**Who needs it and why**
- Car makers and the line builders who equip their body shops.
- They fold the edges of doors and bonnets with a roller. They want a floor-mounted six-axis industrial robot arm that does this and also carries heavy grippers.

**What it must do**
- Carry 210 kg at a reach of 2,900 mm, measured from the base axis to the wrist centre. The load's centre may lie 240 mm out from the tool flange and 270 mm off its axis.
- Come with a slim roller hemming tool. Its rollers stand at least 350 mm out from the flange and press down with 2 kN along the tool's axis.
- Turn past half a turn each way at the base.
- Move the three main axes at 75°/s or more, the next two at 90°/s and the last at 160°/s.
- Return to a point within 0.1 mm.
- Stop mechanically if the base axis runs away at full speed, reach and load.

**Where it works**
- Indoors, several shifts a day, among sealer, dust and wash water: IP65.
- 400 V three-phase, 7.3 kW on average, from a separate cabinet whose cables unplug at the base.
- At most 1,600 kg with the tool, for the line's hoists.
- Any motor can be changed without lifting off an arm.

**What it must fit**
- Eight M24 floor anchors on a 1,020 mm circle, in pairs 7° either side of the diagonals.
- Tool flange to ISO 9409-1-160-6-M10.

**Volume, cost and maker**
- 400 a year.
- A premium capital product: uptime comes before price, but buyers compare offers.
- The maker is an ordinary robot builder. It has machining, grinding, sheet-metal, welding, painting and wiring shops. Outside suppliers forge, cast, mould plastics and rubber, cut gears, heat-treat, and sell drives, hydraulics and electronics.

## Design

**What 210 kg asks of each axis**

The load's centre lies 230 + 240 = 470 mm from the wrist centre and up to 270 mm off the flange axis, so 542 mm away at worst. That is 210 × 9.81 × 0.542 = 1,120 N m on A5, and as much on A4 when the hand stands across the arm. A6 holds 210 × 9.81 × 0.27 = 560 N m.

With everything stretched out level, the load hangs 1.30 + 0.47 = 1.77 m from the elbow and 3.02 m from the shoulder. That gives 3,650 N m on A3 and 6,220 N m on A2 before the arms weigh anything. With their weight, A2 faces about 11,600 N m.

**Reach and the one-sided link arm**

The shoulder stands 350 mm out and 750 mm up. A link arm of 1,250 and a forearm of 1,300 mm make 350 + 1,250 + 1,300 = 2,900 mm. The forearm is an arm housing, a 200 mm extension and the wrist.

The link arm stands on one side only. A fork would need a second bearing in line with the first at each end. The cycloidal reducers already contain preloaded main bearings that take tilting, so one side is enough. At A1 that bearing is rated for 29 kN m, against about 14.5 at full reach and 25 at the peak torque of A2.

**Taking weight off the shoulder**

A 32 N m motor through a ratio of 250 gives 8,000 N m before losses; I rate A2 at 6,500. It cannot hold 11,600 alone. The alternative is a drive nearly twice as strong, with its mass and current.

A gas counterbalancer costs less power, because it stores about 22.5 kN × 0.308 m = 6.9 kJ as the link arm sinks and gives it back as the arm rises. Its 63 mm bore and 36 mm rod leave 2,100 mm², which at 115 bar pulls 24 kN. With the link arm level the pull acts on a lever of 253 mm and takes off 6,080 N m. About 5,520 N m is left for the motor. Leaned fully back, the gas pulls the link arm forward, and the drive holds about 5,000 N m.

Pressing down with 2 kN at full reach adds 2,000 × 2.55 = 5,100 N m upward. With the gas, less the arms' own 5,400, that makes about 5,800 N m, still inside the rating.

**Wrist motors behind the elbow**

Three motors of 9.8 kg in the wrist, 1.2 m out, would add 29.4 × 9.81 × 1.2 = 350 N m to A3, which has nothing to spare. So they stand in a row behind the elbow and help to balance the arm. Three shafts run forward through the hollow arm, two of them slanting on universal joints.

A4 goes through a 22:38 spur pair and a hollow reducer. A5, after a spur pair of the same ratio, and A6 pass through it, turn the corner on mitre gears, and cross 300 and 195 mm to the wrist centre on toothed belts. Spur gears of the pulleys' 75 mm size would need five wheels to span 300 mm, with backlash at every mesh. Each belt has an eccentric idler to tighten it.

No wire enters the wrist, so A4 and A6 turn ±350° without twisting any. The price is that the robot brings no cable or air to the tool. This hemming tool needs neither, but heavy grippers do. That stays open: a hose and cable package outside the arm must be drawn, and buyers asked which lines it takes.

**Motors, ratios and speeds**

- A1 to A3 have 3,600 rpm motors. Ratios of 215, 250 and 230 allow 100, 86 and 94°/s; they are rated 86, 84 and 84.
- A4 and A5 have 4,000 rpm motors. An overall ratio of 209 allows 115°/s; they are rated 100 and 110.
- A6 has the same motor at 121, which allows 198°/s; it is rated 184.

Rated torques are 5,500, 6,500, 4,900, 1,300, 1,200 and 700 N m. The brake on A5 can put 18 × 209 = 3,760 N m into its reducer. The friction of that reducer's screws holds about 7,000 N m in the case and 5,300 in the carrier.

**Stopping past half a turn**

A fixed lug at a radius of 480 mm, with 45 mm between the centres of lug and striker at contact, would end the travel at 180 − 5.4 = 174.6°. So a striker under the column pushes a slider 95 mm each way along a bar, and contact at the end comes at 186°.

Beyond that the slider squeezes a polyurethane ring and folds a steel tube. At about 64 kN over 95 mm the tube takes 6 kJ, against an estimated 5 kJ from the robot moving at its rated 86°/s. Plain buffers would have to store that energy and throw it back. The tube has to be renewed after a blow. A2 and A3 have buffers squeezed between cast lugs.

**Iron below, aluminium above**

Base, column and link arm are ductile iron. An aluminium link arm of the same shape would bend more than twice as far. Arm, extension and wrist castings are A356-T6, because their weight loads both A2 and A3.

All are sand-cast. At 400 a year dies of this size would not pay, and cores give hollow bodies with walls mostly 11 to 16 mm thick. The shapes therefore carry draft, core openings closed by caps, and 3 mm of stock on most machined faces. Round covers, sleeves and shafts are turned, and flat plates and the cable guard are laser-cut. Spur gears are hobbed and case-hardened.

Motors, reducers, mitre gears, belts, jointed shafts, bearings, seals and gas accumulators are bought.

**The hemming tool**

A 44 mm steel shank carries two 58 mm rollers on an axle 405 mm from the flange. The treads reach 9 mm past the block that holds them, so only they touch the sheet. A roller's middle lies 59 mm off the shank's axis, so 2 kN bends the shank with 118 N m, or 14 MPa.

**Cables round a turning base**

Two boxes at the rear of the base carry the sockets. One holds a board that reads all six resolvers and reports over a serial line, so only a few data wires go on to the cabinet.

Motor cores and screened resolver cables share a conduit. It rolls round A1 in a free length of 2,300 mm behind a sheet guard, climbs the far side of the link arm and loops at the elbow. Main motors get 4 mm² phase cores for 18 A.

**Building and servicing it**

The A1 drive goes into the column on the bench, and both go onto the base. A2, link arm and arm follow. The wrist is built complete on a bench and slid on. Each wrist motor is then fed in from behind with its shaft, whose front clamp is tightened through an 88 mm hand hole in the extension. It comes out the same way. The A1 motor lifts out through a well and door in the column. The counterbalancer is pinned on next, and the harness follows. Filling with oil and grease, charging the counterbalancer and zeroing the axes come last.

**Check against the brief**

- **Payload at full reach:** missed by about 3% on A3. With its offset turned outward the load hangs 1.30 + 0.54 = 1.84 m from the elbow, which is 3,800 N m. The wrist adds an estimated 1,250, against a rating of 4,900. The peak torque of 12,000 N m moves it, but long holds at full stretch need the offset turned sideways. Before release A3, which needs 3,800 + 1,250 = 5,050 N m, must get a reducer of A2's size, rated 7,000, and a wider elbow round it; its motor gives 32 × 230 = 7,360 N m before losses. At 105 kg instead of 55 it adds 50 × 9.81 × 1.25 = 610 N m to A2, and the offset adds 150, which makes 5,520 + 760 = 6,280 of 6,500: too close to pass before the parts are weighed. A4 and A6 have margin. A5 keeps only 80 N m for the hand's own weight, which must be summed from its parts; if it takes more, A5 needs a stronger reducer.
- **Reach:** met, 2,900 mm.
- **Base turn:** met, ±185°.
- **Speeds:** met, at least 84, 100 and 184°/s against 75, 90 and 160.
- **Tool length:** met, 405 mm against 350. **2 kN pressing:** met by the torques and shank stress above, and by the 15 mm roller axle, which sees 2,000 × 31 / 331 mm³ = 187 MPa in 42CrMo4, which quenched and tempered yields at about 900 and bears about 500 in alternating bending; the hem itself is to be tested.
- **0.1 mm repeatability, IP65 and 7.3 kW average:** to be tested.
- **Runaway stop:** missed. The tube's folding force is an estimate and needs a crush test. The stop also counts on the cabinet cutting the motor, whose peak torque would add 13,000 / 0.48 × 0.095 = 2.6 kJ. At the 100°/s that a runaway motor can reach, the robot itself brings 5 × (100 / 86)² = 6.8 kJ, which makes 9.4 kJ against the tube's 6. Before release, tube, bar, cheeks and striker must be made strong enough for 9.4 / 0.095 = 99 kN. With the motor cut, that brakes the robot with 99 × 0.48 = 48 kN m, most of it sideways through the link arm and A2's main bearing, which must be checked for it. A4 and A6 have software limits only.
- **Mass:** not shown yet. The stated mass is the sum of the parts, about 1,410 kg with the tool, and A3's larger reducer makes that 1,460 of the 1,600 allowed. The wider elbow, the stronger stop and the hose and cable package have still to be added in. The first robot must be weighed.
- **Anchors and tool flange:** met, eight 26 mm holes on 1,020 mm, 7° either side of the diagonals, and six M10 on 160 mm. **Unplugging at the base:** met, at sockets X30 and X31.
- **Motor changes in place:** provided for, to be tried on the first robot. Each motor takes its brake out with it, so the manual must have the axis propped first.
- **Several shifts a day:** no life is worked out yet for reducers, bearings and belts; that needs the buyer's duty cycle.
- **Price:** not costed; parts and hours must be priced before release.

The heavy places in the castings also want radiographs on first samples. The model doesn't yet have the changes due before release: it still has A3's smaller reducer and narrower elbow, and the runaway stop's weaker tube, bar, cheeks and striker. It has no hose and cable package for grippers either.

design.py (build123d, millimetres) builds the pieces and their assembly, and ends with product, the parts list, where each made piece names the folder of its shop programs. Its other words: bodies: what moves as one, the first standing still; joins: how the copies of a body hold; joints: a tree, each at 0 in the pose drawn; stops: copies that meet at the end of a range; loops: pins that close a linkage; couples: gears, screws, belts and cables; followers: pushed along until they touch; order: each copy with the way it comes from, and how far; show: about six seconds of the product at work; stands: false if it is held, hung or bolted down; mounted: what a wall, door or bench holds; pushed: stays until it is moved on; yearly: how many are made in a year; spec: the ratings, loads, sizes and flows of such a product; drives: what moves each axis; tools: tool points with their payload; harnesses: wires and cables with their ends, holds and runs, cut to length; tolerances: datums, sizes and fits that matter, by piece. Part 1 of 6:

FILE: design.py
"""Six-axis industrial robot, 210 kg at 2,900 mm, with a roller hemming tool."""

import math
from bisect import bisect
from functools import cache
from itertools import accumulate
from typing import NamedTuple

from build123d import *


# ---------------------------------------------------------------- Axes
SHOULDER_OUT, SHOULDER_UP = 350, 750
LINK_LENGTH = 1250
ELBOW_OFFSET = 55
ARM_NOSE, EXTENSION, WRIST_LENGTH = 558, 200, 542
FOREARM = ARM_NOSE + EXTENSION + WRIST_LENGTH
FLANGE_FACE = 230
POSE = {"A1": 0, "A2": -138, "A3": 117, "A4": 0, "A5": 115, "A6": 0}
RANGES = {"A1": (-185, 185), "A2": (-146, 0), "A3": (-119, 155), "A4": (-350, 350), "A5": (-125, 125), "A6": (-350, 350)}
RATIOS = {"A1": 215, "A2": 250, "A3": 230, "A4": 121, "A5": 121, "A6": 121}  # of the reducers

# ---------------------------------------------------------------- Shop standards
STOCK = 3  # on machined faces of castings
LEAD_IN = 0.5
EDGE_BREAK, BREAK_RUN_OUT, MOUTH_BREAK = 0.5, 8, 0.3  # round machined faces, and round sunk seats
SPOT_DEPTH, PLUG_SPOT = 2, 26  # spot faces under the heads of bolts and plugs
PILOT_PLAY = 0.04
PRESS = 0.04  # of ground hubs
# Bearing rings stop on shoulders and sit lightly, so that they keep their play.
SEAT_PRESS = 0.01  # in and on steel
ALLOY_PRESS = 0.02  # in light alloy, and of needle bushes
FINE_PITCH = 1.5  # of plugs, ports and sockets
CORD, CORD_GROOVE = 2.5, (3, 2)  # O-rings under covers
FOAM_CORD, FOAM_GROOVE = 3, (3, 2.1)
RING_TERMINAL, SET_SCREW = 0.8, (5, 8)
PITCH = {3: 0.5, 4: 0.7, 5: 0.8, 6: 1, 8: 1.25, 10: 1.5, 12: 1.75, 16: 2, 20: 2.5, 24: 3}
CLEARANCE = {3: 3.4, 4: 4.5, 5: 5.5, 6: 6.6, 8: 9, 10: 11, 12: 13.5, 16: 17.5, 24: 26}
HEAD = {3: 5.5, 4: 7, 5: 8.5, 6: 10, 8: 13, 10: 16, 12: 18, 16: 24}  # ISO 4762
HEX_KEY = {3: 2.5, 4: 3, 5: 4, 6: 5, 8: 6, 10: 8, 12: 10, 16: 14}
HEX_HEAD = {8: (13, 5.3), 16: (24, 10)}  # ISO 4017: across flats, height
BEARINGS = {"6901": (12, 24, 6), "6001": (12, 28, 8), "6002": (15, 32, 9), "6302": (15, 42, 13), "6006": (30, 55, 13), "61908": (40, 62, 12),
            "61916": (80, 110, 16)}
NEEDLE = (15, 21, 14)  # HK 1514-RS
# Of each pair of bearings in the wrist one is pressed in. The other slides in its seat, on a wave spring
FLOAT_PLAY, SPRING_ROOM = 0.02, 2
WAVE_SPRINGS = {"6302": (35, 41.5, 0.5, 3, 90), "6006": (47.5, 54.5, 0.5, 4, 140)}  # bore, outside, strip, waves, newtons
SHAFT_SEALS = {"Pinion seal": (20, 28, 7), "Tail seal": (15, 30, 7), "Sleeve seal": (36, 50, 7), "Swivel seal": (80, 100, 10)}
LOCKNUTS = {"KM2": (15, 1, 25, 5), "KM6": (30, 1.5, 45, 7)}  # DIN 981: thread, pitch, outside, width
KEYS = {4: (4, 2.5, 1.8), 5: (5, 3, 2.3), 6: (6, 3.5, 2.8), 10: (8, 5, 3.3)}  # DIN 6885, by width: height, depth in the shaft, depth in the hub
KEY_WIDTH, KEY_LENGTH = 5, 14
BUFFER, BUFFER_STUD, LUG_DRAFT = (50, 36), (10, 16), 1.5  # of A2 and A3, squeezed between cast lugs
OVERRUN = 1  # degrees from the end of a range to its buffer
# With A2 at -90, A3 at 90 and the others at 0, the feeler of each axis's cartridge finds a conical notch in the next link
GAUGE_REACH, FEELER, FEELER_GAP, NOTCH = {"Short zeroing cartridge": 10, "Zeroing cartridge": 34, "Long zeroing cartridge": 60}, 3, 2, 5


# ---------------------------------------------------------------- Bought drives
class Servo(NamedTuple):
    side: float
    flange: float
    length: float
    spigot: float
    circle: float
    screw: int
    shaft: float
    shaft_length: float
    key: float
    socket_mouth: float


class Reducer(NamedTuple):
    """Lengths run from the output face toward the input. Carrier screws stand in three groups, between the cranks: rings of (circle, count, step)."""

    outside: float
    spigot: float
    carrier: float
    flange_from: float
    flange_to: float
    length: float
    case_screw: int
    case_circle: float
    case_count: int
    carrier_screw: int
    carrier_rings: tuple
    sun: float
    case_sunk: float = 0


MAIN_SERVO = Servo(192, 15, 270, 180, 215, 12, 32, 58, 10, 200)
WRIST_SERVO = Servo(126, 10, 185, 110, 130, 8, 19, 40, 6, 135)
SOCKET_RISE, SOCKET_APART = 28, 44
# The bearing of A1 carries the robot: 14.5 kN m at full reach, and 25 kN m at the peak torque of A2.
BASE_REDUCER = Reducer(470, 410, 350, 60, 96, 200, 16, 441, 24, 16, ((310, 6, 13), (250, 2, 18)), 44)  # A1
MAIN_REDUCER = Reducer(395, 335, 290, 60, 96, 200, 16, 366, 18, 16, ((250, 5, 15), (190, 2, 22)), 44)  # A2
ELBOW_REDUCER = Reducer(325, 280, 244, 45, 73, 137, 12, 304, 18, 16, ((212, 5, 16), (156, 2, 24)), 36)
HOLLOW_REDUCER = Reducer(254, 222, 194, 31, 40, 78, 8, 237, 20, 8, ((176, 6, 17),), 46)  # A4
# The screws of A5 hold 7,000 N m in the case and 5,300 N m in the carrier by friction; its brake gives 3,760 N m.
SWIVEL_REDUCER = Reducer(221, 182, 156, 48, 68, 80, 8, 202, 24, 10, ((136, 4, 16), (100, 2, 22)), 24, case_sunk=9)  # A5
HAND_REDUCER = Reducer(186, 160, 136, 45, 61, 74, 6, 174, 24, 8, ((120, 5, 15),), 20)  # A6
MOTOR_WALL = 30  # the motor flange of a main reducer
THROUGH_SEAT = 61  # where the heads of screws through a carrier sit
PILOT_DEPTH = 4

# ---------------------------------------------------------------- Base
A1_FACE, HUB_WALL, SUMP_FLOOR = 170, 28, 146
TRAY, GUARD_FOOT, GUARD_TOP, RIM_TOP = 80, 78, 302, 110
GUARD_RADIUS, GUARD_SHEET, GUARD_FROM, GUARD_TO = 413, 2, 32, 179.8
GUARD_SCREW_HEIGHT, GUARD_SCREWS, GUARD_HOLE = 96, (-68, 30, 68), 7.5  # degrees from a guard's middle, all clear of the end stop
BASE_OUTSIDE = [(0, -STOCK), (470, -STOCK), (468, 34, 12), (424, 81), (417, 81), (416, RIM_TOP), (397, RIM_TOP, 3), (395, TRAY, 8),
                (226, TRAY, 20), (205, A1_FACE + 7), (62, A1_FACE + 7), (60, SUMP_FLOOR, 3), (0, SUMP_FLOOR)]
# Underneath, a ring carries the hub's wall down, and twelve ribs tie it to the skirt
BASE_RIBS, BASE_RIB, RIB_FOOT, RIB_FILLET, DRAIN, DRAIN_CIRCLE = 12, 20, 3, 10, 8, 660
BASE_INSIDE = [(0, -40), (456, -40), (455, -STOCK), (445, RIB_FOOT), (192, RIB_FOOT, 4), (188, A1_FACE - HUB_WALL - STOCK, 14),
               (78, A1_FACE - HUB_WALL - STOCK, 4), (72, SUMP_FLOOR - 14, 4), (0, SUMP_FLOOR - 14)]
BASE_POCKET = [(212, -20), (443, -20), (442, 32, 14), (408, 64, 14), (214, 64, 14)]
BASE_HOLDER = (288, -55)  # radius, angle
OIL_DRAIN, OIL_DRAIN_RIB = (217, 180, SUMP_FLOOR + 7), 50  # radius, angle, height
A1_GAUGE, NOTCH_POST = (404, 28.5), 14
ANCHOR_CIRCLE, ANCHOR_SPREAD, FOOT_TOP, FOOT_SIZE = 1020, 7, 38, (150, 240)
SHELF_AT, SHELF_SIZE, SHELF_WALL_RADIUS = 500, (220, 448), 464
BOX_AT, BOX_SIZE, BOX_HEIGHT, BOX_WALL, BOX_FLOOR, BOX_CORNER, BOX_DRAFT = (518, 130), (170, 190), 148, 9, 8, 40, 1.5
BOX_SCREWS, LID_SCREWS, LID_SHEET, BOX_WINDOW, BOX_WINDOW_HEIGHT = (70, 100), (146, 166), 3, 64, 94
ENTRY_PLATE, ENTRY_RING, ENTRY_THREAD, ENTRY_SOCKET, ENTRY_LENGTH = (140, 84, 6), 70, (32, 14), (29, 22), 36  # for conduit NW 23
ENTRY_BORES = {"Motor cable entry": 17, "Resolver cable entry": 16}  # the potted bundles
BOARD_SIZE, BOARD_SCREWS, BOARD_HEIGHT, BOARD_THICKNESS = (110, 130), (100, 120), 24, 1.6
RESOLVER_PLUGS, DATA_PLUG = [(-41, 44 - 18 * k) for k in range(6)], (41, 23)
# The end stop of A1. A striker under the column pushes a slider along a bar, so that A1 passes 180 degrees each way. Beyond the range the slider
# folds a steel tube, at 64 kN over 95: that takes 6 kJ, and the robot brings 5 kJ at full speed, reach and load. The tube is then renewed
STOP_RADIUS, STOP_LEVEL, STOP_TRAVEL, STOP_BAR, STOP_BAR_FLATS = 480, 236, 95, 40, 28
SLIDER, SLIDER_TOP, SLIDER_NOSE = (90, 70, 82), 30, (40, 68)
STOP_RING, STOP_WASHER, CRUSH_TUBE = (68, 16), (72, 10), (60, 2, 130)
STOP_CHEEK, STOP_CHEEK_TOP, STOP_WEB, STOP_WEB_TOP, STOP_SOLE = (40, 76), 266, 12, 196, (150, 30)
STRIKER, STRIKER_SEAT, STRIKER_FOOT, STRIKER_EAR = 50, 54, 278, (46, 350, 165)  # the ear: its radius at the striker, and place and half width of its root
GAUGE_PLATE = (22, 30, 3)
HOLDER_BORE, HOLDER_RISE, HOLDER_SCREWS, HOLDER_FOOT, HOLDER_PAD = 38, 30, 70, 8, 92  # for conduit NW 29
EARTH_SPOT, BONDED_SEAL = (26, -29), (6.7, 11, 1)

# ---------------------------------------------------------------- Rotating column
A2_FACE = 50
A1_SEAT, A2_SEAT = A1_FACE + BASE_REDUCER.flange_to, A2_FACE - MAIN_REDUCER.flange_to
COLUMN_WALL, COLUMN_BACK, BULKHEAD = 13, 35, 34
PLATE_TOP, PLATE_UNDER = 337, 307  # machined pads
COLUMN_PLATE = [(0, A1_SEAT - STOCK), (238, A1_SEAT - STOCK), (240, 310, 10), (425, 315, 4), (425, 330, 4), (0, 339)]
# The hood, point by point: its outline at the parting (x, z), and that of its flat flank (x, z).
HOOD = [(-352, 270, -195, 280), (-372, 385, -243, 385), (-440, 485, -335, 488), (-535, 575, -450, 572), (-590, 665, -518, 655),
        (-603, 765, -543, 760), (-565, 885, -512, 872), (-470, 973, -440, 935), (-350, 1002, -345, 953), (-215, 980, -235, 935),
        (-90, 918, -130, 878), (30, 838, -15, 802), (170, 775, 110, 748), (320, 722, 215, 700), (440, 680, 290, 650),
        (480, 592, 305, 570), (488, 460, 290, 455), (478, 330, 262, 345), (400, 220, 200, 255), (50, 190, 20, 230), (-250, 205, -130, 240)]
HOOD_FLANK, HOOD_LEAN, HOOD_FULLNESS = 362, 12, 2.6
WINDOW = [(-521, 760), (-494, 859), (-425, 916), (-343, 930), (-256, 913), (-177, 862), (-122, 778), (-97, 684), (-122, 612),
          (-200, 579), (-330, 576), (-430, 600), (-495, 664)]
WELL_AT, WELL_RADIUS, WELL_TOP, WELL_DOOR = 25, 160, 640, (254, 160)  # the A1 motor lifts out through them
TAIL_WEB = (240, 14)  # from, thickness; it takes the counterbalancer's pull
FLANK_RIBS, FLANK_RIB = (-38, 108), (118, 340, 56)  # fork-lift pads: x; from, to and width up the flank
FLANK_RELIEF, FLANK_SPOTS = 8, {16: 30, 8: 18}  # height of the pads; spot faces, by the thread
FLANK_BAR, FLANK_PAD, FLANK_PLUGS_AT, FLANK_SCREW_AT = (20, 34, 470, 44), (240, 46, 62, 80), 298, (243, 238)
TYPE_PLATE_AT, TYPE_PLATE = (-36, 385), (90, 58, 1)
TAIL_CAP_AT, TAIL_PLATE = (392, -331, 425), (118, 6)
TAIL_LOBE, TAIL_LOBE_DEPTH = [((0, 0), 47), ((-32, 195), 42)], (13, 200)  # its two ends, and its face and root, from the tail cap
A2_BUFFER_RADIUS, A2_BUFFER_Y, A2_STOP_ANGLES, A2_ABUTMENT, A2_LUG = 262, 72, (159, -47), 27, 12  # the last three in degrees
A2_GAUGE_ANGLE, A2_GAUGE_Y = 215, 64
CLIP_RADIUS, CLIPS, CLIP_RISE, CLIP_BORE = 268, [(50, -70), (-70, -150), (-112, 170)], 50, 23  # each: angle about A1, heading; for conduit NW 17
CABLE_RADIUS, SLOT_ANGLE, SLOT_WIDTH, SLOT_LENGTH = 330, 45, 60, 130
SLOT_COVER, SLOT_COVER_RADIUS = (110, 36, 6), 392

# ---------------------------------------------------------------- Link arm: along it, front, rear, near side, far side, fullness
A3_FACE, LINK_PARTING, LINK_WALL, LINK_SEAM = 185, 228, 12, (12, 4)  # the bead along its parting: width, height
OIL_ROOM, OIL_PLUGS_APART = 120, 80  # in both hubs
LINK_ROWS = [(-225, -225, 225, 100, 292, 5), (110, -224, 200, 112, 312, 5), (250, -217, 128, 134, 328, 5), (380, -206, 104, 150, 330, 5),
             (660, -180, 94, 168, 328, 5), (980, -160, 92, 188, 320, 5), (1110, -160, 122, 192, 315, 5), (LINK_LENGTH + 170, -170, 170, 194, 310, 5)]
LINK_CORE_HOLES = [(-58, 410, 154, 327), (-26, 802, 179, 322)]  # x, z, near seat, far seat
LINK_HOLDERS = [(-60, 333, 520), (-20, 333, 900)]
A3_BUFFER_RADIUS, A3_BUFFER_Y, A3_ABUTMENT, A3_LUG = 215, 158, 34, 14  # the last two in degrees

# ---------------------------------------------------------------- Counterbalancer, from its rear pivot
BALANCER_PIVOT, BALANCER_Y, CRANK = (464, 600), 252, 266
PIN_SPOT, EYE_SWEEP = 100, 40  # the faces round both pins; that on the link arm is a slot, for the swing of the rod eye's neck
# Charged to 100 bar with the link arm upright. With it level, the rod pulls 24 kN and takes 6,080 N m off A2, whose drive is left 5,520 N m to hold.
BALANCER_BAR, BALANCER_PULL = 115, 24000
EYE_RADIUS, EYE_WIDTH, EYE_NECK, BUSH_OUTSIDE, BUSH_COLLAR, PIN, PIN_SUNK, PIN_HEAD = 42, 46, 56, 58, 4, 50, 36, (72, 10)
BORE, ROD, ROD_THREAD, ROD_NECK, ROD_LENGTH, PISTON = 63, 36, 20, 16, 401, 26
ROD_FLATS, ROD_FLATS_AT = (30, 18), 17
BARREL_FROM, BARREL_TO, BARREL_OUTSIDE, BARREL_CIRCLE, BARREL_SPIGOT = 68, 446, 100, 83, 5
REAR_FLANGE, BRACKET_SHEET, HEAD_THICKNESS, OIL_WAY, OIL_INLET = 50, 6, 54, 23, (26, 7)
GUIDE_BUSH, GUIDE_END, ROD_SEAL, WIPER, GLAND_SEAT, GLAND_FLANGE = (40, 30), 28, (46, 8), (44, 5), 42, 6  # bush, seal and wiper: outside, length
ACCUMULATORS = [(165, 0), (125, 60)]  # radius, angle
ACCUMULATOR_SIZE, STRAP, STRAP_AT = (118, 590), (20, 0.8), -88
PORT, PLUG = (22, 14), (16, 12)  # thread and its length: stud ISO 9974-2, screw plug DIN 908

# ---------------------------------------------------------------- Arm: along it, bottom, top, half width, fullness
ARM_WALL, ARM_REAR, ARM_REAR_WALL, A3_MOTOR_FACE, MOTOR_PITCH = 11, 205, 22, -130, 170
A3_SEAT, A3_LUG_TOP = A3_FACE - ELBOW_REDUCER.flange_to, A3_FACE - 8
ARM_TUBE = [(-ARM_NOSE + 14, -123, 123, 123, 2), (-400, -122, 130, 127, 2), (-220, -122, 150, 130, 2.1), (-60, -112, 182, 128, 2.3),
            (70, -80, 190, 120, 2.4), (170, -20, 160, 78, 2.4)]
ARM_FIN = [(-480, -109, 108, 50, 3), (-350, -136, 139, 70, 3), (-190, -160, 174, 84, 3.5), (-40, -200, 212, 90, 4), (110, -243, 244, 92, 5),
           (ARM_REAR + STOCK, -264, 260, 92, 5)]
NOSE_OUTSIDE, NOSE_PILOT, NOSE_CIRCLE, NOSE_SCREWS, NOSE_FLANGE = 252, 208, 230, 20, 12
ARM_CAP_AT = (-402, -128, 13)
NOSE_POCKETS, NOSE_POCKET = [(-498, -117, 56), (-498, -126, -30)], (25, 22, 3)
ARM_PLATE_AT, ARM_PLATE = (-496, -122, 13), (44, 36, 1)
ARM_HOLDERS = [(-275, 50, 162), (-125, -90, 168)]
HOLDER_CORE = (68, 21, 64)  # the pocket under each holder's pad: across, and from and to below it
SHAFT_ROOM = 5  # between the drive shaft of A5 and the cored floor under it
ARM_STUDS = [(-262, -91, -98), (-22, -92, -90), (74, -93, -92), (-275, -92, 118)]
EXTENSION_OUTSIDE = [(0, -STOCK), (127.5, -STOCK), (127.5, 22, 6), (125, 30), (123, 95, 120), (105, 146, 40), (105, 184, 4), (126, 185), (126, 203),
                     (107, 204), (107, 207), (0, 207)]
EXTENSION_INSIDE = [(0, -50), (86, -46), (86, 22, 5), (112, 34, 8), (112, 92, 100), (96, 143, 50), (96, 246), (0, 250)]
HAND_HOLE, HAND_HOLE_AT = 88, (127, 72)  # on the far side, for the clamps of the drive shafts

# ---------------------------------------------------------------- Wrist, from its centre
A4_FACE, A5_FACE, A6_FACE = 380, -84, 205
A4_SEAT, A5_SEAT, A6_SEAT = A4_FACE + HOLLOW_REDUCER.flange_to, A5_FACE - SWIVEL_REDUCER.flange_from, A6_FACE - HAND_REDUCER.flange_to
DRUM, DRUM_FLOOR, DRUM_PILOT, DRUM_CIRCLE, DRUM_SCREWS = 255, 508, 178, 198, 16
DRUM_CAP_AT, DRUM_CAP_ANGLE, DRUM_CAP_SEAT = 464, 28, 129
FORK_ROWS = [(0, -154, 140, -118, 118, 3, 0), (120, -152, 140, -116, 116, 3, 0), (230, -130, 138, -109, 109, 2.7, 0),
             (300, -113, 124, -106, 106, 2.3, 0), (346, -105, 105, -105, 105, 2, 0)]
FORK_BASE = [(0, 335), (80, 335), (80, 359), (106, 360, 3), (106, A4_FACE + STOCK), (0, A4_FACE + STOCK)]
FORK_CHAMBER = [(0, 300), (43, 300), (43, 344), (37, 346), (37, 420), (0, 422)]
CHEEK_RADIUS, CHEEK_AS_CAST, FORK_GAP, CROTCH, FORK_WALL = 112, -155, 105, 108, 16
SLEEVE_WALL, FORK_POCKET, FORK_POCKETS_AT = 66, (40, 98), 50  # the wall that holds the sleeves is cored out between them
BELT_FACE, BELT_RIM, BELT_ROOM, BELT_SCREW_LINE, BELT_COVER_HEIGHT, BELT_SCREW_SEAT = 150, 74, 54, 65, 68, 18
SWIVEL_RADIUS, SWIVEL_SIDE, NECK, NECK_END = 121, 100, 205, 190
NECK_DRAINS, NECK_DRAINS_AT = 16, 174
RIM_DIMPLES, RIM_DIMPLE, RIM_DIMPLES_AT = range(144, 397, 18), 12, (110, -90)  # their angles, size, and radius and floor
BEARING_COVER, BEARING_COVER_CIRCLE, BEARING_COVER_RING, BEARING_PROUD = (146, 13), 132, 115, 0.2
A4_GAUGE_RADIUS, A5_GAUGE_RADIUS, A6_GAUGE_AT, A6_NOTCH_RING = 141, 87, 180, 180
ROUND_COVER, ROUND_COVER_SCREWS = (188, 5), (64, 85)
REDUCER_LID, REDUCER_LID_PLATE, REDUCER_LID_CIRCLE, REDUCER_LID_RING, BELT_SEAL_LINE = (124, 13), 6, 171, 158, 58.5
FLANGE_OUTSIDE, FLANGE_CIRCLE, FLANGE_BORE, FLANGE_DOWEL, FLANGE_SKIRT = 200, 160, 100, 10, 12  # ISO 9409-1-160-6-M10
A5_APEX, A6_APEX, FORK_FRONT_WALL = 300, 195, 162
MITRE_MODULE, MITRE_TEETH, MITRE_FACE, MITRE_FRONT, MITRE_BACK, MITRE_BACKLASH, MITRE_SPIRAL = 4, 18, 14, 29.5, 48, 0.06, 20
JOURNAL, INNER_SHAFT, DRIVE_HEX, HEX_BLANK, HEX_LENGTH, HEX_PRESS = 30, 15, 12, 13.6, 14, 0.02
SHORT_SLEEVE, LONG_SLEEVE, SLEEVE, SLEEVE_FLANGE, SLEEVE_CIRCLE, SHIM = 84, 128, 80, (102, 7), 91, 1
PULLEY, BELT_BACK, BELTS = (5, 48, 75.15), 1.5, {"A5": 860, "A6": 660}  # AT5: pitch, teeth, outside
PULLEY_WIDTH, BELT_WIDTH, A6_BELT, A5_BELT = 27, 25, 134, 173
# The belts are 20 and 30 longer than their centres ask. An idler on the back of each takes that up, and its eccentric 3.6 and 5 more or less.
IDLERS, IDLER, IDLER_HUB, IDLER_THROW = {"A5": (123, 16), "A6": (80, -18)}, 60, 30, 5
SPUR_MODULE, PINION_TEETH, WHEEL_TEETH, WHEEL_WIDTH, SPUR_BACKLASH = 2, 22, 38, 16, 0.12
SPUR_CENTRES = SPUR_MODULE * (PINION_TEETH + WHEEL_TEETH) / 2
A4_WHEEL, A5_WHEEL, A4_WHEEL_BORE, A5_WHEEL_BORE, TAIL_SEAL, TAIL_BEARING = 462, 484, 40, 25, 523, 534
STUB, STUB_KEY, STUB_END = 12, 4, 598  # where the drive shafts are clamped on
TUBE, TUBE_WALL, YOKE, CROSS, TRUNNION, CLAMP_WALL, WRIST_HUB, MOTOR_HUB, JOINT_OUT = 30, 2, 34, 22, 8, 10, 20, 30, 21

# ---------------------------------------------------------------- Hemming tool, from the flange
TOOL_PLATE, SHANK, SHANK_SPIGOT, SHANK_END = (190, 16), 44, (30, 12), 365
ROLLER_BLOCK, ROLLER_AXIS, AXLE, ROLLERS_APART, ROLLER = (56, 50, 60), 405, 15, 92, (58, 26)

X, Y, Z = Vector(1, 0, 0), Vector(0, 1, 0), Vector(0, 0, 1)
ON_FLOOR = (Align.CENTER, Align.CENTER, Align.MIN)


def polar(radius, angle):
    return radius * math.cos(math.radians(angle)), radius * math.sin(math.radians(angle))


# ---------------------------------------------------------------- Frames of the links in the pose
SHOULDER = Vector(-SHOULDER_OUT, 0, SHOULDER_UP)
LINK = Pos(SHOULDER) * Rot(Y=-90 - POSE["A2"])
ELBOW = LINK * Pos(Z=LINK_LENGTH) * Rot(Y=90 - POSE["A3"])
ARM = ELBOW * Pos(Z=-ELBOW_OFFSET)
WRIST = ARM * Pos(X=-FOREARM)
HAND = WRIST * Rot(Y=-90 - POSE["A5"])
TOOL = HAND * Pos(Z=FLANGE_FACE)
# The crank points at the rear pivot when the link arm is upright.
CRANK_PIN = polar(CRANK, math.degrees(math.atan2(BALANCER_PIVOT[1] - SHOULDER_UP, BALANCER_PIVOT[0] + SHOULDER_OUT)))
REAR_PIVOT = Vector(BALANCER_PIVOT[0], BALANCER_Y, BALANCER_PIVOT[1])
ROD_PIVOT = (LINK * Pos(CRANK_PIN[0], BALANCER_Y, CRANK_PIN[1])).position
BALANCER = Plane(REAR_PIVOT, Y.cross(ROD_PIVOT - REAR_PIVOT), ROD_PIVOT - REAR_PIVOT).location
ROD_EYE = BALANCER * Pos(Z=(ROD_PIVOT - REAR_PIVOT).length)
PIN_FACE = BALANCER_Y - EYE_WIDTH / 2 - BUSH_COLLAR


# ================================================================ Features
def facing(way, x=0, y=0, z=0):
    """A plane at a point that looks one way."""
    return Plane((x, y, z), Y if abs(way.X) > 0.5 else X - way * way.X, way)


def reverse(at):
    return Plane(at.origin, at.x_dir, -at.z_dir)


def ring(circle, count, start=0):
    return [polar(circle / 2, start + k * 360 / count) for k in range(count)]


def corners(width, height):
    return [(u * width / 2, v * height / 2) for u in (-1, 1) for v in (-1, 1)]


def pair(apart):
    return [(-apart / 2, 0), (apart / 2, 0)]


def case_spots(unit):
    return ring(unit.case_circle, unit.case_count, 180 / unit.case_count)


def carrier_spots(unit):
    return [polar(circle / 2, group + (k - (count - 1) / 2) * step) for group in (0, 120, 240) for circle, count, step in unit.carrier_rings for k in range(count)]


def motor_spots(servo):
    return ring(servo.circle, 4, 45)


def turned(profile, at=Plane.XY, mode=Mode.ADD):
    """Revolves corners (r, z) or (r, z, fillet) about the plane's normal."""
    with BuildSketch(Plane(at.origin, at.x_dir, -at.y_dir)) as half:
        Polygon(*[p[:2] for p in profile], align=None)
        for r, z, radius in (p for p in profile if len(p) == 3):
            fillet(half.vertices().sort_by_distance((r, z, 0))[0], radius)
    revolve(half.sketch, Axis(at.origin, at.z_dir), mode=mode)


def sleeve(bore, outside, start, end, at=Plane.XY, mode=Mode.ADD):
    turned([(bore / 2, start), (outside / 2, start), (outside / 2, end), (bore / 2, end)], at, mode)


def boss(at, d, height, draft=3, stock=STOCK, mode=Mode.ADD):
    """A cast boss under a machined face."""
    turned([(0, stock), (d / 2, stock), (d / 2 + height * math.tan(math.radians(draft)), -height), (0, -height)], at, mode)


def core_bar(at, d, start, end):
    """A round core, pointed so that its prints draw."""
    turned([(0, start - d / 30), (d / 2, start), (d / 2, end), (0, end + d / 30)], at)


def wrapped(circles):
    """The outline round circles (centre, radius), taken anticlockwise. One with a negative radius presses in from outside."""
    points = []
    for (a, ra), (b, rb) in zip(circles, circles[1:] + circles[:1]):
        out = (b - a).normalized().rotate(Axis.Z, -math.degrees(math.acos((ra - rb) / (b - a).length)))
        points += [a + out * ra, b + out * rb]
    with BuildSketch() as outline:
        with BuildLine():
            for k in range(0, len(points), 2):
                side = Line(points[k], points[k + 1])
                TangentArc(points[k + 1], points[(k + 2) % len(points)], tangent=side % 1)
        make_face()
    return outline.sketch


def hexagon(flats, start, end, at=Plane.XY, mode=Mode.ADD):
    with BuildSketch(at.offset(start)) as section:
        RegularPolygon(flats / 2, 6, major_radius=False)
    extrude(section.sketch, end - start, mode=mode)


def keyway(bore, start, end, width=KEY_WIDTH):
    with Locations((0, 0, start)):
        Box(bore / 2 + KEYS[width][2], width, end - start, align=(Align.MIN, Align.CENTER, Align.MIN), mode=Mode.SUBTRACT)


class Lug(NamedTuple):
    """A cast sector about a plane's normal, drawn that way. Its flanks stand back from the two angles."""

    at: Plane
    radii: tuple
    angles: tuple
    below: float
    above: float
    back: float = 0

    def flank(self, k, radius):
        way = 1 if self.angles[k] > self.angles[1 - k] else -1
        return Plane(self.at.location * Rot(Z=self.angles[k]) * Pos(radius, -way * self.back) * Rot(X=way * (LUG_DRAFT - 90)))

    @property
    def rim(self):
        reach, _ = polar(self.radii[1], (self.angles[1] - self.angles[0]) / 2)
        return Plane(self.at.location * Rot(Z=sum(self.angles) / 2) * Pos(X=reach) * Rot(Y=90 - LUG_DRAFT))

    @property
    def middle(self):
        return self.at.from_local_coords(polar(sum(self.radii) / 2, sum(self.angles) / 2))

    def cast(self):
        outline = Wire.make_polygon([self.flank(k, self.radii[j]).origin for k, j in ((0, 0), (0, 1), (1, 1), (1, 0))])
        slope = math.tan(math.radians(LUG_DRAFT))
        add(Solid.make_loft([Pos(self.at.z_dir * z) * outline.offset_2d(-slope * z, Kind.INTERSECTION) for z in (-self.below, self.above)], ruled=True))


class Bore(NamedTuple):
    """A round face or seat, milled down to its plane. core: the opening that is there before; island: a spigot that stays."""

    name: str
    at: Plane
    d: float
    height: float
    core: float = 0
    fit: bool = False
    island: float = 0

    def cut(self):
        r, inner, top = self.d / 2, self.island / 2, self.height
        mouth = [(r, top - LEAD_IN), (r + 2 * LEAD_IN, top + LEAD_IN), (inner, top + LEAD_IN)] if self.fit else [(r, top), (inner, top)]
        turned([(inner, 0), (r, 0), *mouth], self.at, Mode.SUBTRACT)


class Slot(NamedTuple):
    """A round-ended pocket along its plane's x, milled down to that plane."""

    name: str
    at: Plane
    centres: float
    d: float
    height: float

    def cut(self):
        with BuildSketch(self.at) as outline:
            SlotCenterToCenter(self.centres, self.d)
        extrude(outline.sketch, self.height, mode=Mode.SUBTRACT)


class Groove(NamedTuple):
    """A seal's groove along a closed line, milled down to its plane."""

    name: str
    at: Plane
    line: Wire
    d: float
    height: float

    def cut(self):
        with BuildSketch(self.at) as band:
            add(Face(self.line.offset_2d(self.d / 2)))
            add(Face(self.line.offset_2d(-self.d / 2)), mode=Mode.SUBTRACT)
        extrude(band.sketch, self.height, dir=self.at.z_dir, mode=Mode.SUBTRACT)

    @property
    def middle(self):
        return self.at.offset(self.height / 2).location


class Rim(NamedTuple):
    """The broken edge round the machined faces in a plane. Where a face runs into a wall (not whole), the break stops short of it."""

    name: str
    at: Plane
    whole: bool = True
    size: float = EDGE_BREAK

    def outlines(self, piece):
        """For each face, its outer edges, each with the side (1: right) on which the air lies."""
        faces = piece.faces().filter_by(self.at).filter_by(lambda face: self.at.contains(face.center(), 0.01)).sort_by(SortBy.AREA)
        for face in faces.filter_by(lambda face: face.area > faces[-1].area / 2):
            edges = face.outer_wire().order_edges()
            points = [edge @ (k / 4) for edge in edges for k in range(4)]
            side = math.copysign(1, sum(a.cross(b).dot(self.at.z_dir) for a, b in zip(points, points[1:] + points[:1])))
            longest = edges.sort_by(SortBy.LENGTH)[-1]
            yield edges if self.whole else [longest.trim(BREAK_RUN_OUT / longest.length, 1 - BREAK_RUN_OUT / longest.length)], side

    def cut(self, piece):
        bevels = []
        for edges, side in self.outlines(piece):
            for edge in edges:
                out, up = (edge % 0).cross(self.at.z_dir) * side * self.size, self.at.z_dir * self.size
                corner = Wire.make_polygon([edge @ 0 + out * u + up * v for u, v in ((-2, 1), (1, 1), (1, -2))])
                bevels.append(Solid.sweep(Face(corner), edge, is_frenet=False))
        add(bevels, mode=Mode.SUBTRACT)


class FlaredRim(Rim):
    """The rim of a face toward which the wall widens."""

    def cut(self, piece):
        chamfer(piece.faces().filter_by(self.at).sort_by(Axis(self.at.origin, self.at.z_dir))[-1].outer_wire().edges(), self.size)


class Mouth(NamedTuple):
    """The broken edges where round, sunk seats come out on the cast skin. Those that run out thin are rounded."""

    name: str
    at: Plane
    spots: list
    d: float
    rounded: bool

    def edges(self, piece):
        def on_wall(point):
            x, y, z = self.at.to_local_coords(point)
            return 0.01 < z < 3 * self.d and any(abs(math.dist((x, y), spot) - self.d / 2) < 0.01 for spot in self.spots)

        return piece.edges().filter_by(GeomType.LINE, reverse=True).filter_by(lambda edge: on_wall(edge @ 0.3) and on_wall(edge @ 0.6))

    def cut(self, piece):
        if self.rounded:
            fillet(self.edges(piece), EDGE_BREAK)
        else:
            chamfer(self.edges(piece), MOUTH_BREAK)


def mouths(cuts, *names, rounded=False):
    return [Mouth(cut.name, cut.at, *((cut.spots, cut.seat[0]) if isinstance(cut, Holes) else (CENTRE, cut.d)), rounded) for cut in map(cuts.get, names)]


def rims(cuts, *names, whole=True):
    return [Rim(name, cuts[name].at, whole) for name in names]


def seal_groove(face, outline, size):
    return Groove("seal groove", face.offset(-size[1]), outline.wire(), *size)


class Holes(NamedTuple):
    """Holes into a plane: "drill", "tap" or "ream". seat: (diameter, height) of a counterbore or spot face above the plane."""

    name: str
    at: Plane
    spots: list
    d: float
    depth: float
    kind: str = "drill"
    through: bool = False
    seat: tuple = ()
    fine: bool = False

    @property
    def pitch(self):
        return FINE_PITCH if self.fine else PITCH[self.d]

    @property
    def drill(self):
        return {"drill": self.d, "ream": self.d - 0.3}.get(self.kind) or self.d - self.pitch

    @property
    def drill_depth(self):
        return self.depth + (0 if self.through else 3 * self.pitch if self.kind == "tap" else 1.5 * (self.kind == "ream"))

    def cut(self):
        r, core, top = self.d / 2, self.drill / 2, self.seat or (self.d, 0.5)
        point = 0 if self.through else core * math.tan(math.radians(20))
        profile = [(0, top[1]), (top[0] / 2, top[1]), (top[0] / 2, 0), (r, 0), (r, -self.depth)]
        profile += [] if self.drill_depth == self.depth else [(core, -self.depth), (core, -self.drill_depth)]
        with BuildPart() as tool:
            turned([*dict.fromkeys(profile), (0, -self.drill_depth - point)])
        add([place * tool.part.solid() for place in self.places()], mode=Mode.SUBTRACT)

    def places(self, frame=Location(), above=0):
        return [frame * self.at.location * Pos(u, v, above) for u, v in self.spots]

    def threads(self):
        ends = zip(self.places(), self.places(above=-self.depth)) if self.kind == "tap" else ()
        return [{"male": False, "d": self.d, "pitch": self.pitch, "from": a.position, "to": b.position} for a, b in ends]


CENTRE = [(0, 0)]


def tapped(name, at, spots, d, depth, **more):
    return Holes(name, at, spots, d, depth, "tap", **more)


def clear(name, at, spots, screw, depth, sunk=0):
    """Clearance holes from the plane that the heads bear on."""
    return Holes(name, at, spots, CLEARANCE[screw], depth, through=True, seat=(HEAD[screw] + (2 if screw > 8 else 1), sunk) if sunk else ())


def named(*cuts):
    return {cut.name: cut for cut in cuts}


def machine(cuts):
    for cut in cuts.values():
        cut.cut()


def holder_seat(name, at):
    return tapped(name, at, pair(HOLDER_SCREWS), 6, 14)


def earthed_holder_seat(name, at):
    return holder_seat(name, at), tapped("earth", at, [EARTH_SPOT], 6, 11)


def oil_port(name, at, wall, **more):
    return tapped(name, at, CENTRE, PLUG[0], wall, through=True, fine=True, **more)


def buffer_seat(name, at):
    return tapped(name, at, CENTRE, BUFFER_STUD[0], BUFFER_STUD[1] + 3)


def cartridge_seat(axis, at, wall, **more):
    return tapped(f"{axis} cartridge", at, CENTRE, 8, wall, through=True, **more)


class Notch(NamedTuple):
    """A countersink of 90 degrees. Its cone runs out at the surface, so that the feeler's ball rides in and out."""

    name: str
    at: Plane

    def cut(self):
        turned([(0, -NOTCH / 2), (NOTCH / 2 + 1, 1), (0, 1)], self.at, Mode.SUBTRACT)


# ================================================================ Sculpted bodies
def section(x, y0, y1, z0, z1, n, mid, slope):
    """The outline across X at x: y0 to y1 wide at height mid, z0 to z1 high. n: 2 an ellipse, 6 nearly square. Both halves lean in by the draft."""
    y, half, edges = (y0 + y1) / 2, (y1 - y0) / 2, []
    for high in (z1 - mid, z0 - mid):
        lean = min(slope * abs(high), 0.6 * half)
        turns = [k * math.pi / 400 for k in range(401)]
        rise = [abs(math.sin(t)) ** (2 / n) if 0 < k < 400 else 0 for k, t in enumerate(turns)]
        fine = [Vector(x, y + (half - lean * r) * math.copysign(abs(math.cos(t)) ** (2 / n), math.cos(t)), mid + high * r) for t, r in zip(turns, rise)]
        run = [0, *accumulate((b - a).length for a, b in zip(fine, fine[1:]))]
        spots = [(bisect(run, s := run[-1] * k / 12) - 1, s) for k in range(1, 12)]
        points = [fine[0], *(fine[i] + (fine[i + 1] - fine[i]) * ((s - run[i]) / (run[i + 1] - run[i])) for i, s in spots), fine[-1]]
        ways = [Vector(0, -lean, way * high).normalized() * (run[-1] / 12) for way in (1, -1)]
        edges.append(Edge.make_spline(points, ways, parameters=list(range(13)), scale=False))
    return Wire(edges)


def barrel_end(row, depth):
    """Rows that close an end as a barrel about the section's z."""
    x, y0, y1, z0, z1, n, mid = row
    y, rows = (y0 + y1) / 2, []
    for f in (0.12, 0.2, 0.3, 0.4, 0.5, 0.6, 0.7, 0.8, 0.87, 0.93, 0.97, 0.99, 1):
        high = 1 - (1 - f) ** 4 * 1.3
        rows.append((x + depth * (1 - math.sqrt(1 - f * f)), y + (y0 - y) * f, y + (y1 - y) * f, mid + (z0 - mid) * high, mid + (z1 - mid) * high, n, mid))
    return rows


def even(rows, count):
    """Rows at even steps, on curves that pass through the given ones and never overshoot them."""
    steps = [math.hypot(b[0] - a[0], max(abs(v - u) for u, v in zip(a[1:5], b[1:5]))) for a, b in zip(rows, rows[1:])]
    rates = [[(v - u) / h for u, v in zip(a, b)] for a, b, h in zip(rows, rows[1:], steps)]
    slopes = [rates[0], *([2 * p * q / (p + q) if p * q > 0 else 0 for p, q in zip(a, b)] for a, b in zip(rates, rates[1:])), rates[-1]]
    out = []
    for i in range(count):
        s, k = i * sum(steps) / (count - 1), 0
        while k < len(steps) - 1 and s > steps[k]:
            s, k = s - steps[k], k + 1
        t, h = s / steps[k], steps[k]
        out.append([(1 + 2 * t) * (1 - t) ** 2 * a + t * (1 - t) ** 2 * h * p + t * t * (3 - 2 * t) * b + t * t * (t - 1) * h * q
                    for a, b, p, q in zip(rows[k], rows[k + 1], slopes[k], slopes[k + 1])])
    return out


def body(rows, wall=0, ends=(), count=12, at=Plane.XY, draft=1.5):
    """A smooth solid along X through rows (x, y0, y1, z0, z1, n, mid); with wall, the room inside it. ends: the radii of two barrel ends."""
    rows = [(x, y0 + wall, y1 - wall, z0 + wall, z1 - wall, n, mid) for x, y0, y1, z0, z1, n, mid in rows]
    if ends:
        rows = barrel_end(rows[0], ends[0]) + rows[1:-1] + barrel_end(rows[-1], -ends[1])[::-1]
    return Solid.make_loft([at * section(*row, math.tan(math.radians(draft))) for row in even(rows, count)])


# ================================================================ Base
ANCHORS = [polar(ANCHOR_CIRCLE / 2, corner + side * ANCHOR_SPREAD) for corner in (45, 135, 225, 315) for side in (-1, 1)]
GUARD_MIDDLE = (GUARD_FROM + GUARD_TO) / 2
GUARD_SCREW_ANGLES = [side * GUARD_MIDDLE + angle for side in (1, -1) for angle in GUARD_SCREWS]
BOXES = [Pos(BOX_AT[0], side * BOX_AT[1], GUARD_FOOT) for side in (-1, 1)]
STOP_AT = facing(X, 0, STOP_RADIUS, STOP_LEVEL)
STOP_SPAN = STOP_TRAVEL + SLIDER[0] / 2 + STOP_RING[1] + 2 * STOP_WASHER[1] + CRUSH_TUBE[2]
STOP_SCREWS = pair(2 * STOP_SPAN + STOP_CHEEK[0])
STOP_SEAT = facing(Z, 0, STOP_RADIUS, STOP_LEVEL - STOP_BAR_FLATS / 2)


def round_a1(radius, angle, z, way=Z):
    """A level plane whose x points away from A1."""
    return Plane((*polar(radius, angle), z), (*polar(1, angle), 0), way)


def radial(radius, angle, z):
    return Plane((*polar(radius, angle), z), Z, (*polar(1, angle), 0))


BASE_CUTS = named(
    Holes("drains", facing(Z, z=TRAY), ring(DRAIN_CIRCLE, BASE_RIBS), DRAIN, 17, through=True),
    Bore("floor face", facing(-Z), 1330, STOCK + 1, core=880),
    clear("carrier screws", facing(-Z, z=A1_FACE - HUB_WALL), carrier_spots(BASE_REDUCER), 16, HUB_WALL + 8, sunk=STOCK + 1),
    Bore("hub face", facing(Z, z=A1_FACE + PILOT_DEPTH), BASE_REDUCER.spigot + 10, STOCK + 1, core=110),
    Bore("carrier pilot", facing(Z, z=A1_FACE), BASE_REDUCER.carrier, PILOT_DEPTH, core=110, fit=True),
    Bore("guard seat", facing(Z, z=GUARD_FOOT), 2 * GUARD_RADIUS + 44, RIM_TOP - GUARD_FOOT + 1, island=2 * GUARD_RADIUS),
    Holes("anchors", facing(Z, z=FOOT_TOP), ANCHORS, CLEARANCE[24], FOOT_TOP, through=True, seat=(50, 5)),
    tapped("earth", round_a1(ANCHOR_CIRCLE / 2, 45, FOOT_TOP), CENTRE, 8, 16, seat=(28, 5)),
    *[tapped(f"box {k}", Plane(box), corners(*BOX_SCREWS), 6, 14, seat=(30, STOCK + 1)) for k, box in enumerate(BOXES)],
    *[cut for k, side in enumerate((-1, 1)) for cut in (
        Slot(f"cheek face {k}", Plane((side * (STOP_SPAN - 13), STOP_RADIUS, STOP_WEB_TOP + 2), Y, Z), STOP_CHEEK[1] + 8, 26, STOP_CHEEK_TOP - STOP_WEB_TOP),
        Slot(f"bar seat {k}", Plane(STOP_SEAT.location * Pos(*STOP_SCREWS[k])), STOP_CHEEK[0] + 8, STOP_BAR + 0.2, STOP_CHEEK_TOP + 1 - STOP_SEAT.origin.Z))],
    tapped("stop screws", STOP_SEAT, STOP_SCREWS, 12, 26),
    tapped("notch post", round_a1(*A1_GAUGE, RIM_TOP - 2), CENTRE, 8, 16, seat=(24, 3)),
    Holes("oil way", radial(*OIL_DRAIN), CENTRE, 12, OIL_DRAIN[0] - 58, through=True),
    tapped("oil drain", radial(*OIL_DRAIN), CENTRE, PLUG[0], PLUG[1] + 2, fine=True),
    holder_seat("holder", round_a1(*BASE_HOLDER, TRAY + 8)),
    *[tapped(f"guard {k}", radial(GUARD_RADIUS, angle, GUARD_SCREW_HEIGHT), CENTRE, 6, 18, through=True) for k, angle in enumerate(GUARD_SCREW_ANGLES)],
)
BASE_RIMS = [*rims(BASE_CUTS, "floor face", "hub face"), Rim("cheeks", facing(Z, z=STOP_CHEEK_TOP)), *mouths(BASE_CUTS, "anchors", "earth")]


def stop_stand():
    """The two cheeks of the end stop, and the web that braces them."""
    with BuildPart() as stand:
        with BuildSketch(Plane.XY.offset(STOP_CHEEK_TOP + STOCK)) as plan:
            Rectangle(2 * STOP_SPAN, STOP_WEB)
            with Locations(*STOP_SCREWS):
                RectangleRounded(STOP_CHEEK[0] + 2 * STOCK, STOP_CHEEK[1], 6)
            fillet(plan.vertices().filter_by_position(Axis.Y, -STOP_WEB, STOP_WEB), 25)
        extrude(amount=-STOP_CHEEK_TOP - STOCK, taper=-1.1)
        with BuildSketch(Plane.XY.offset(STOP_WEB_TOP + STOCK)):
            Rectangle(2 * (STOP_SPAN - STOCK), 2 * STOP_CHEEK[1])
        extrude(amount=STOP_CHEEK_TOP - STOP_WEB_TOP, taper=-1.1, mode=Mode.SUBTRACT)
    return stand.part


@cache
def base_skin():
    with BuildPart() as skin:
        turned(BASE_OUTSIDE)
        with BuildSketch(Plane.XY.offset(-STOCK)):
            with PolarLocations(ANCHOR_CIRCLE / 2 - 30, 4, 45):
                RectangleRounded(*FOOT_SIZE, 45)
        extrude(amount=FOOT_TOP + 2 * STOCK, taper=4)
        # Shelf for the two boxes, and sole and stand of the end stop
        with BuildSketch(facing(Z, SHELF_AT, 0, -STOCK)):
            RectangleRounded(*SHELF_SIZE, 30)
        extrude(amount=GUARD_FOOT, taper=3)
        floor = facing(Z, 0, STOP_RADIUS, -STOCK)
        with BuildSketch(floor), Locations((0, 30)):
            RectangleRounded(2 * (STOP_SPAN + STOP_CHEEK[0]), STOP_SOLE[0], 12, align=(Align.CENTER, Align.MAX))
        extrude(amount=STOP_SOLE[1] + STOCK, taper=4)
        add(floor * stop_stand())
        for place in BASE_CUTS["box 0"].places() + BASE_CUTS["box 1"].places():
            boss(Plane(place), 26, 6)
        boss(BASE_CUTS["holder"].at, HOLDER_PAD, 12, stock=0)
        with BuildSketch(round_a1(OIL_DRAIN[0] - OIL_DRAIN_RIB / 2 + 2, OIL_DRAIN[1], TRAY - 4)):
            RectangleRounded(OIL_DRAIN_RIB, OIL_DRAIN_RIB, 8)
        extrude(amount=A1_FACE - TRAY + 4, taper=1.5)
    return skin.part


def base_pocket():
    """The room between two ribs."""
    with BuildPart() as pocket:
        turned(BASE_POCKET, Plane.XY.rotated((0, 0, 180)))
        for side in (-1, 1):
            flank = Plane(Rot(Z=side * 180 / BASE_RIBS) * Pos(Y=-side * BASE_RIB / 2) * Rot(X=side * (90 + LUG_DRAFT)))
            split(bisect_by=flank)
        flanks = pocket.faces().sort_by(Axis.Y)
        fillet((flanks[0].edges() + flanks[-1].edges()).filter_by_position(Axis.Z, 0, TRAY), RIB_FILLET)
    return pocket.part


@cache
def base_room():
    with BuildPart() as room:
        turned(BASE_INSIDE)
        pocket = base_pocket()
        with PolarLocations(0, BASE_RIBS):
            add(pocket)
        # Pockets under the shelf; the ring wall runs on between them and the ribs.
        with BuildSketch(Plane.XY.offset(-40)) as pockets:
            with Locations((SHELF_AT - 20, 0)), GridLocations(0, SHELF_SIZE[1] / 2 - 2, 1, 2):
                Rectangle(SHELF_SIZE[0] + 14, SHELF_SIZE[1] / 2 - 22)
            Circle(SHELF_WALL_RADIUS, mode=Mode.SUBTRACT)
            fillet(pockets.vertices(), 20)
        extrude(amount=GUARD_FOOT + 15, taper=3)
    return room.part


def casting(skin, room, cuts, broken=()):
    with BuildPart() as piece:
        add(skin)
        add(room, mode=Mode.SUBTRACT)
        machine(cuts)
        for rim in broken:
            rim.cut(piece.part)
    return piece.part


def make_base_frame(broken=BASE_RIMS):
    return casting(base_skin(), base_room(), BASE_CUTS, broken)

# ================================================================ Rotating column
FLANK = Plane((0, -HOOD_FLANK, PLATE_TOP), X, (0, *polar(1, 180 - HOOD_LEAN)))
SLOT_AT = round_a1(CABLE_RADIUS, SLOT_ANGLE, PLATE_TOP + 1, -Z)
SLOT_COVER_AT = Plane(round_a1(SLOT_COVER_RADIUS, SLOT_ANGLE, PLATE_TOP).location * Rot(Z=90))


def on_a2(y):
    return facing(Y, -SHOULDER_OUT, y, SHOULDER_UP)


def pin_seat(face):
    floor = face.at.offset(-PIN_SUNK)
    return face, Bore("pin seat", floor, PIN, PIN_SUNK, fit=True), tapped("pin screw", floor, CENTRE, 12, 25)


def gauge_seat(at, name="gauge"):
    return Slot(name + " pad", at, GAUGE_PLATE[0], GAUGE_PLATE[1] + 2, 8), tapped(name, at, CENTRE, 8, 11)


A2_ABUTMENTS = [Lug(on_a2(A2_BUFFER_Y), (A2_BUFFER_RADIUS - 36, A2_BUFFER_RADIUS + 25), (-angle, -angle - side * A2_ABUTMENT), A2_BUFFER_Y, BUFFER[0] / 2 + 1, BUFFER[1])
                for angle, side in zip(A2_STOP_ANGLES, (1, -1))]
A2_GAUGE_LUG = Lug(on_a2(A2_GAUGE_Y), (228, 249), (-A2_GAUGE_ANGLE - 4, 4 - A2_GAUGE_ANGLE), A2_GAUGE_Y, 14)
CLIPS_AT = [Pos(*polar(CLIP_RADIUS, angle), PLATE_TOP + 3) * Rot(Z=heading - 90) for angle, heading in CLIPS]
COLUMN_CUTS = named(
    Holes("clamp holes", facing(Z, z=PLATE_TOP), [polar(390, angle) for angle in (12, 24, 70, 85, 98, 120, 133, 146)], DRAIN, 25, through=True),
    Bore("A1 seat", facing(-Z, z=A1_SEAT), BASE_REDUCER.outside + 14, STOCK + 1, core=BASE_REDUCER.spigot - 15),
    Bore("A1 bore", facing(-Z, z=A1_SEAT + 76), BASE_REDUCER.spigot, 76, core=BASE_REDUCER.spigot - 2 * STOCK, fit=True),
    tapped("A1 screws", facing(-Z, z=A1_SEAT), case_spots(BASE_REDUCER), 16, 28),
    Bore("striker seat", facing(-Z, 0, -STOP_RADIUS, PLATE_TOP + 1), STRIKER_SEAT, PLATE_TOP + 1 - PLATE_UNDER, fit=True),
    holder_seat("lower holder", round_a1(CABLE_RADIUS, SLOT_ANGLE - 32, PLATE_UNDER, -Z)),
    Holes("clip screws", facing(-Z, z=PLATE_TOP - 17), [polar(CLIP_RADIUS, -angle) for angle, _ in CLIPS], CLEARANCE[8], 20, through=True, seat=(24, 11)),
    Slot("cable slot", Plane(SLOT_AT.location * Rot(Z=90)), SLOT_LENGTH, SLOT_WIDTH, 28),
    Slot("slot mouth", Plane(SLOT_AT.location * Pos(X=50)), 100, SLOT_WIDTH - 10, 28),
    tapped("cover screws", SLOT_COVER_AT, pair(SLOT_COVER[0]), 8, 25, through=True),
    *earthed_holder_seat("upper holder", round_a1(CABLE_RADIUS, SLOT_ANGLE + 32, PLATE_TOP)),
    cartridge_seat("A1", round_a1(*A1_GAUGE, PLATE_TOP), 23),
    cartridge_seat("A2", A2_GAUGE_LUG.rim, 17),
    Bore("A2 seat", on_a2(A2_SEAT), 404, STOCK + 1, core=320),
    Bore("A2 bore", on_a2(A2_SEAT - BULKHEAD - 2), MAIN_REDUCER.spigot, BULKHEAD + 2, core=MAIN_REDUCER.spigot - 2 * STOCK, fit=True),
    tapped("A2 screws", on_a2(A2_SEAT), case_spots(MAIN_REDUCER), 16, BULKHEAD, through=True),
    *[buffer_seat(f"buffer {k}", lug.flank(0, A2_BUFFER_RADIUS)) for k, lug in enumerate(A2_ABUTMENTS)],
    *pin_seat(Bore("pin face", facing(Y, BALANCER_PIVOT[0], PIN_FACE, BALANCER_PIVOT[1]), PIN_SPOT, STOCK + 1)),
    tapped("tail screw", facing(-Y, *TAIL_CAP_AT), CENTRE, 8, 18),
    tapped("flank bolts", FLANK.offset(FLANK_RELIEF - SPOT_DEPTH), [*((x, FLANK_RIB[0]) for x in FLANK_RIBS), (228, FLANK_BAR[1])], 16, 22, through=True,
           seat=(FLANK_SPOTS[16], SPOT_DEPTH + 1)),
    tapped("flank plugs", FLANK.offset(FLANK_RELIEF), [(x, FLANK_PLUGS_AT) for x in FLANK_RIBS], 16, 22, through=True),
    tapped("flank screw", FLANK.offset(-SPOT_DEPTH), [FLANK_SCREW_AT], 8, COLUMN_WALL, through=True, seat=(FLANK_SPOTS[8], SPOT_DEPTH + 1)),
)


def hood(wall=0):
    """Lofted from the far wall over the parting to the leaning flank."""
    def inset(points):
        ways = [(b - a).normalized() for a, b in zip(points[-1:] + points, points[1:] + points[:1])]
        return [p + Y.cross(way) * wall for p, way in zip(points, ways)]

    def level(share, depth, y=0):
        points = [a + (b - a) * share for a, b in zip(rim, flank)]
        lean = math.tan(math.radians(HOOD_LEAN))
        points = [p + Y * (y - depth * (HOOD_FLANK - wall - lean * (p.Z - PLATE_TOP))) for p in points]
        return Wire([Edge.make_spline(points, periodic=True, parameters=list(range(len(points) + 1)))])

    rim, flank = (inset([Vector(row[k], 0, row[k + 1]) for row in HOOD]) for k in (0, 2))
    depths = (0.12, 0.3, 0.48, 0.64, 0.78, 0.89, 0.96, 1)
    shares = [0.22 * d + 0.78 * (1 - (1 - (0.985 * d) ** HOOD_FULLNESS) ** (1 / HOOD_FULLNESS)) for d in depths]
    front = Solid.make_loft([level(0, 0, COLUMN_BACK - wall if wall else 0), *(level(s / shares[-1], d) for s, d in zip(shares, depths))])
    return front if wall else front.fuse(Solid.make_loft([level(0, 0), level(0.03, 0, COLUMN_BACK)], ruled=True))


def tail_lobe(wall=0):
    face, root = TAIL_LOBE_DEPTH
    with BuildPart() as lobe:
        with BuildSketch(COLUMN_CUTS["tail screw"].at.offset(-root)):
            add(wrapped([(Vector(centre), radius + COLUMN_WALL - wall) for centre, radius in TAIL_LOBE]))
        extrude(amount=root - face - wall, taper=4)
        fillet(lobe.faces().sort_by(Axis.Y)[0].edges(), 14)
    return lobe.part
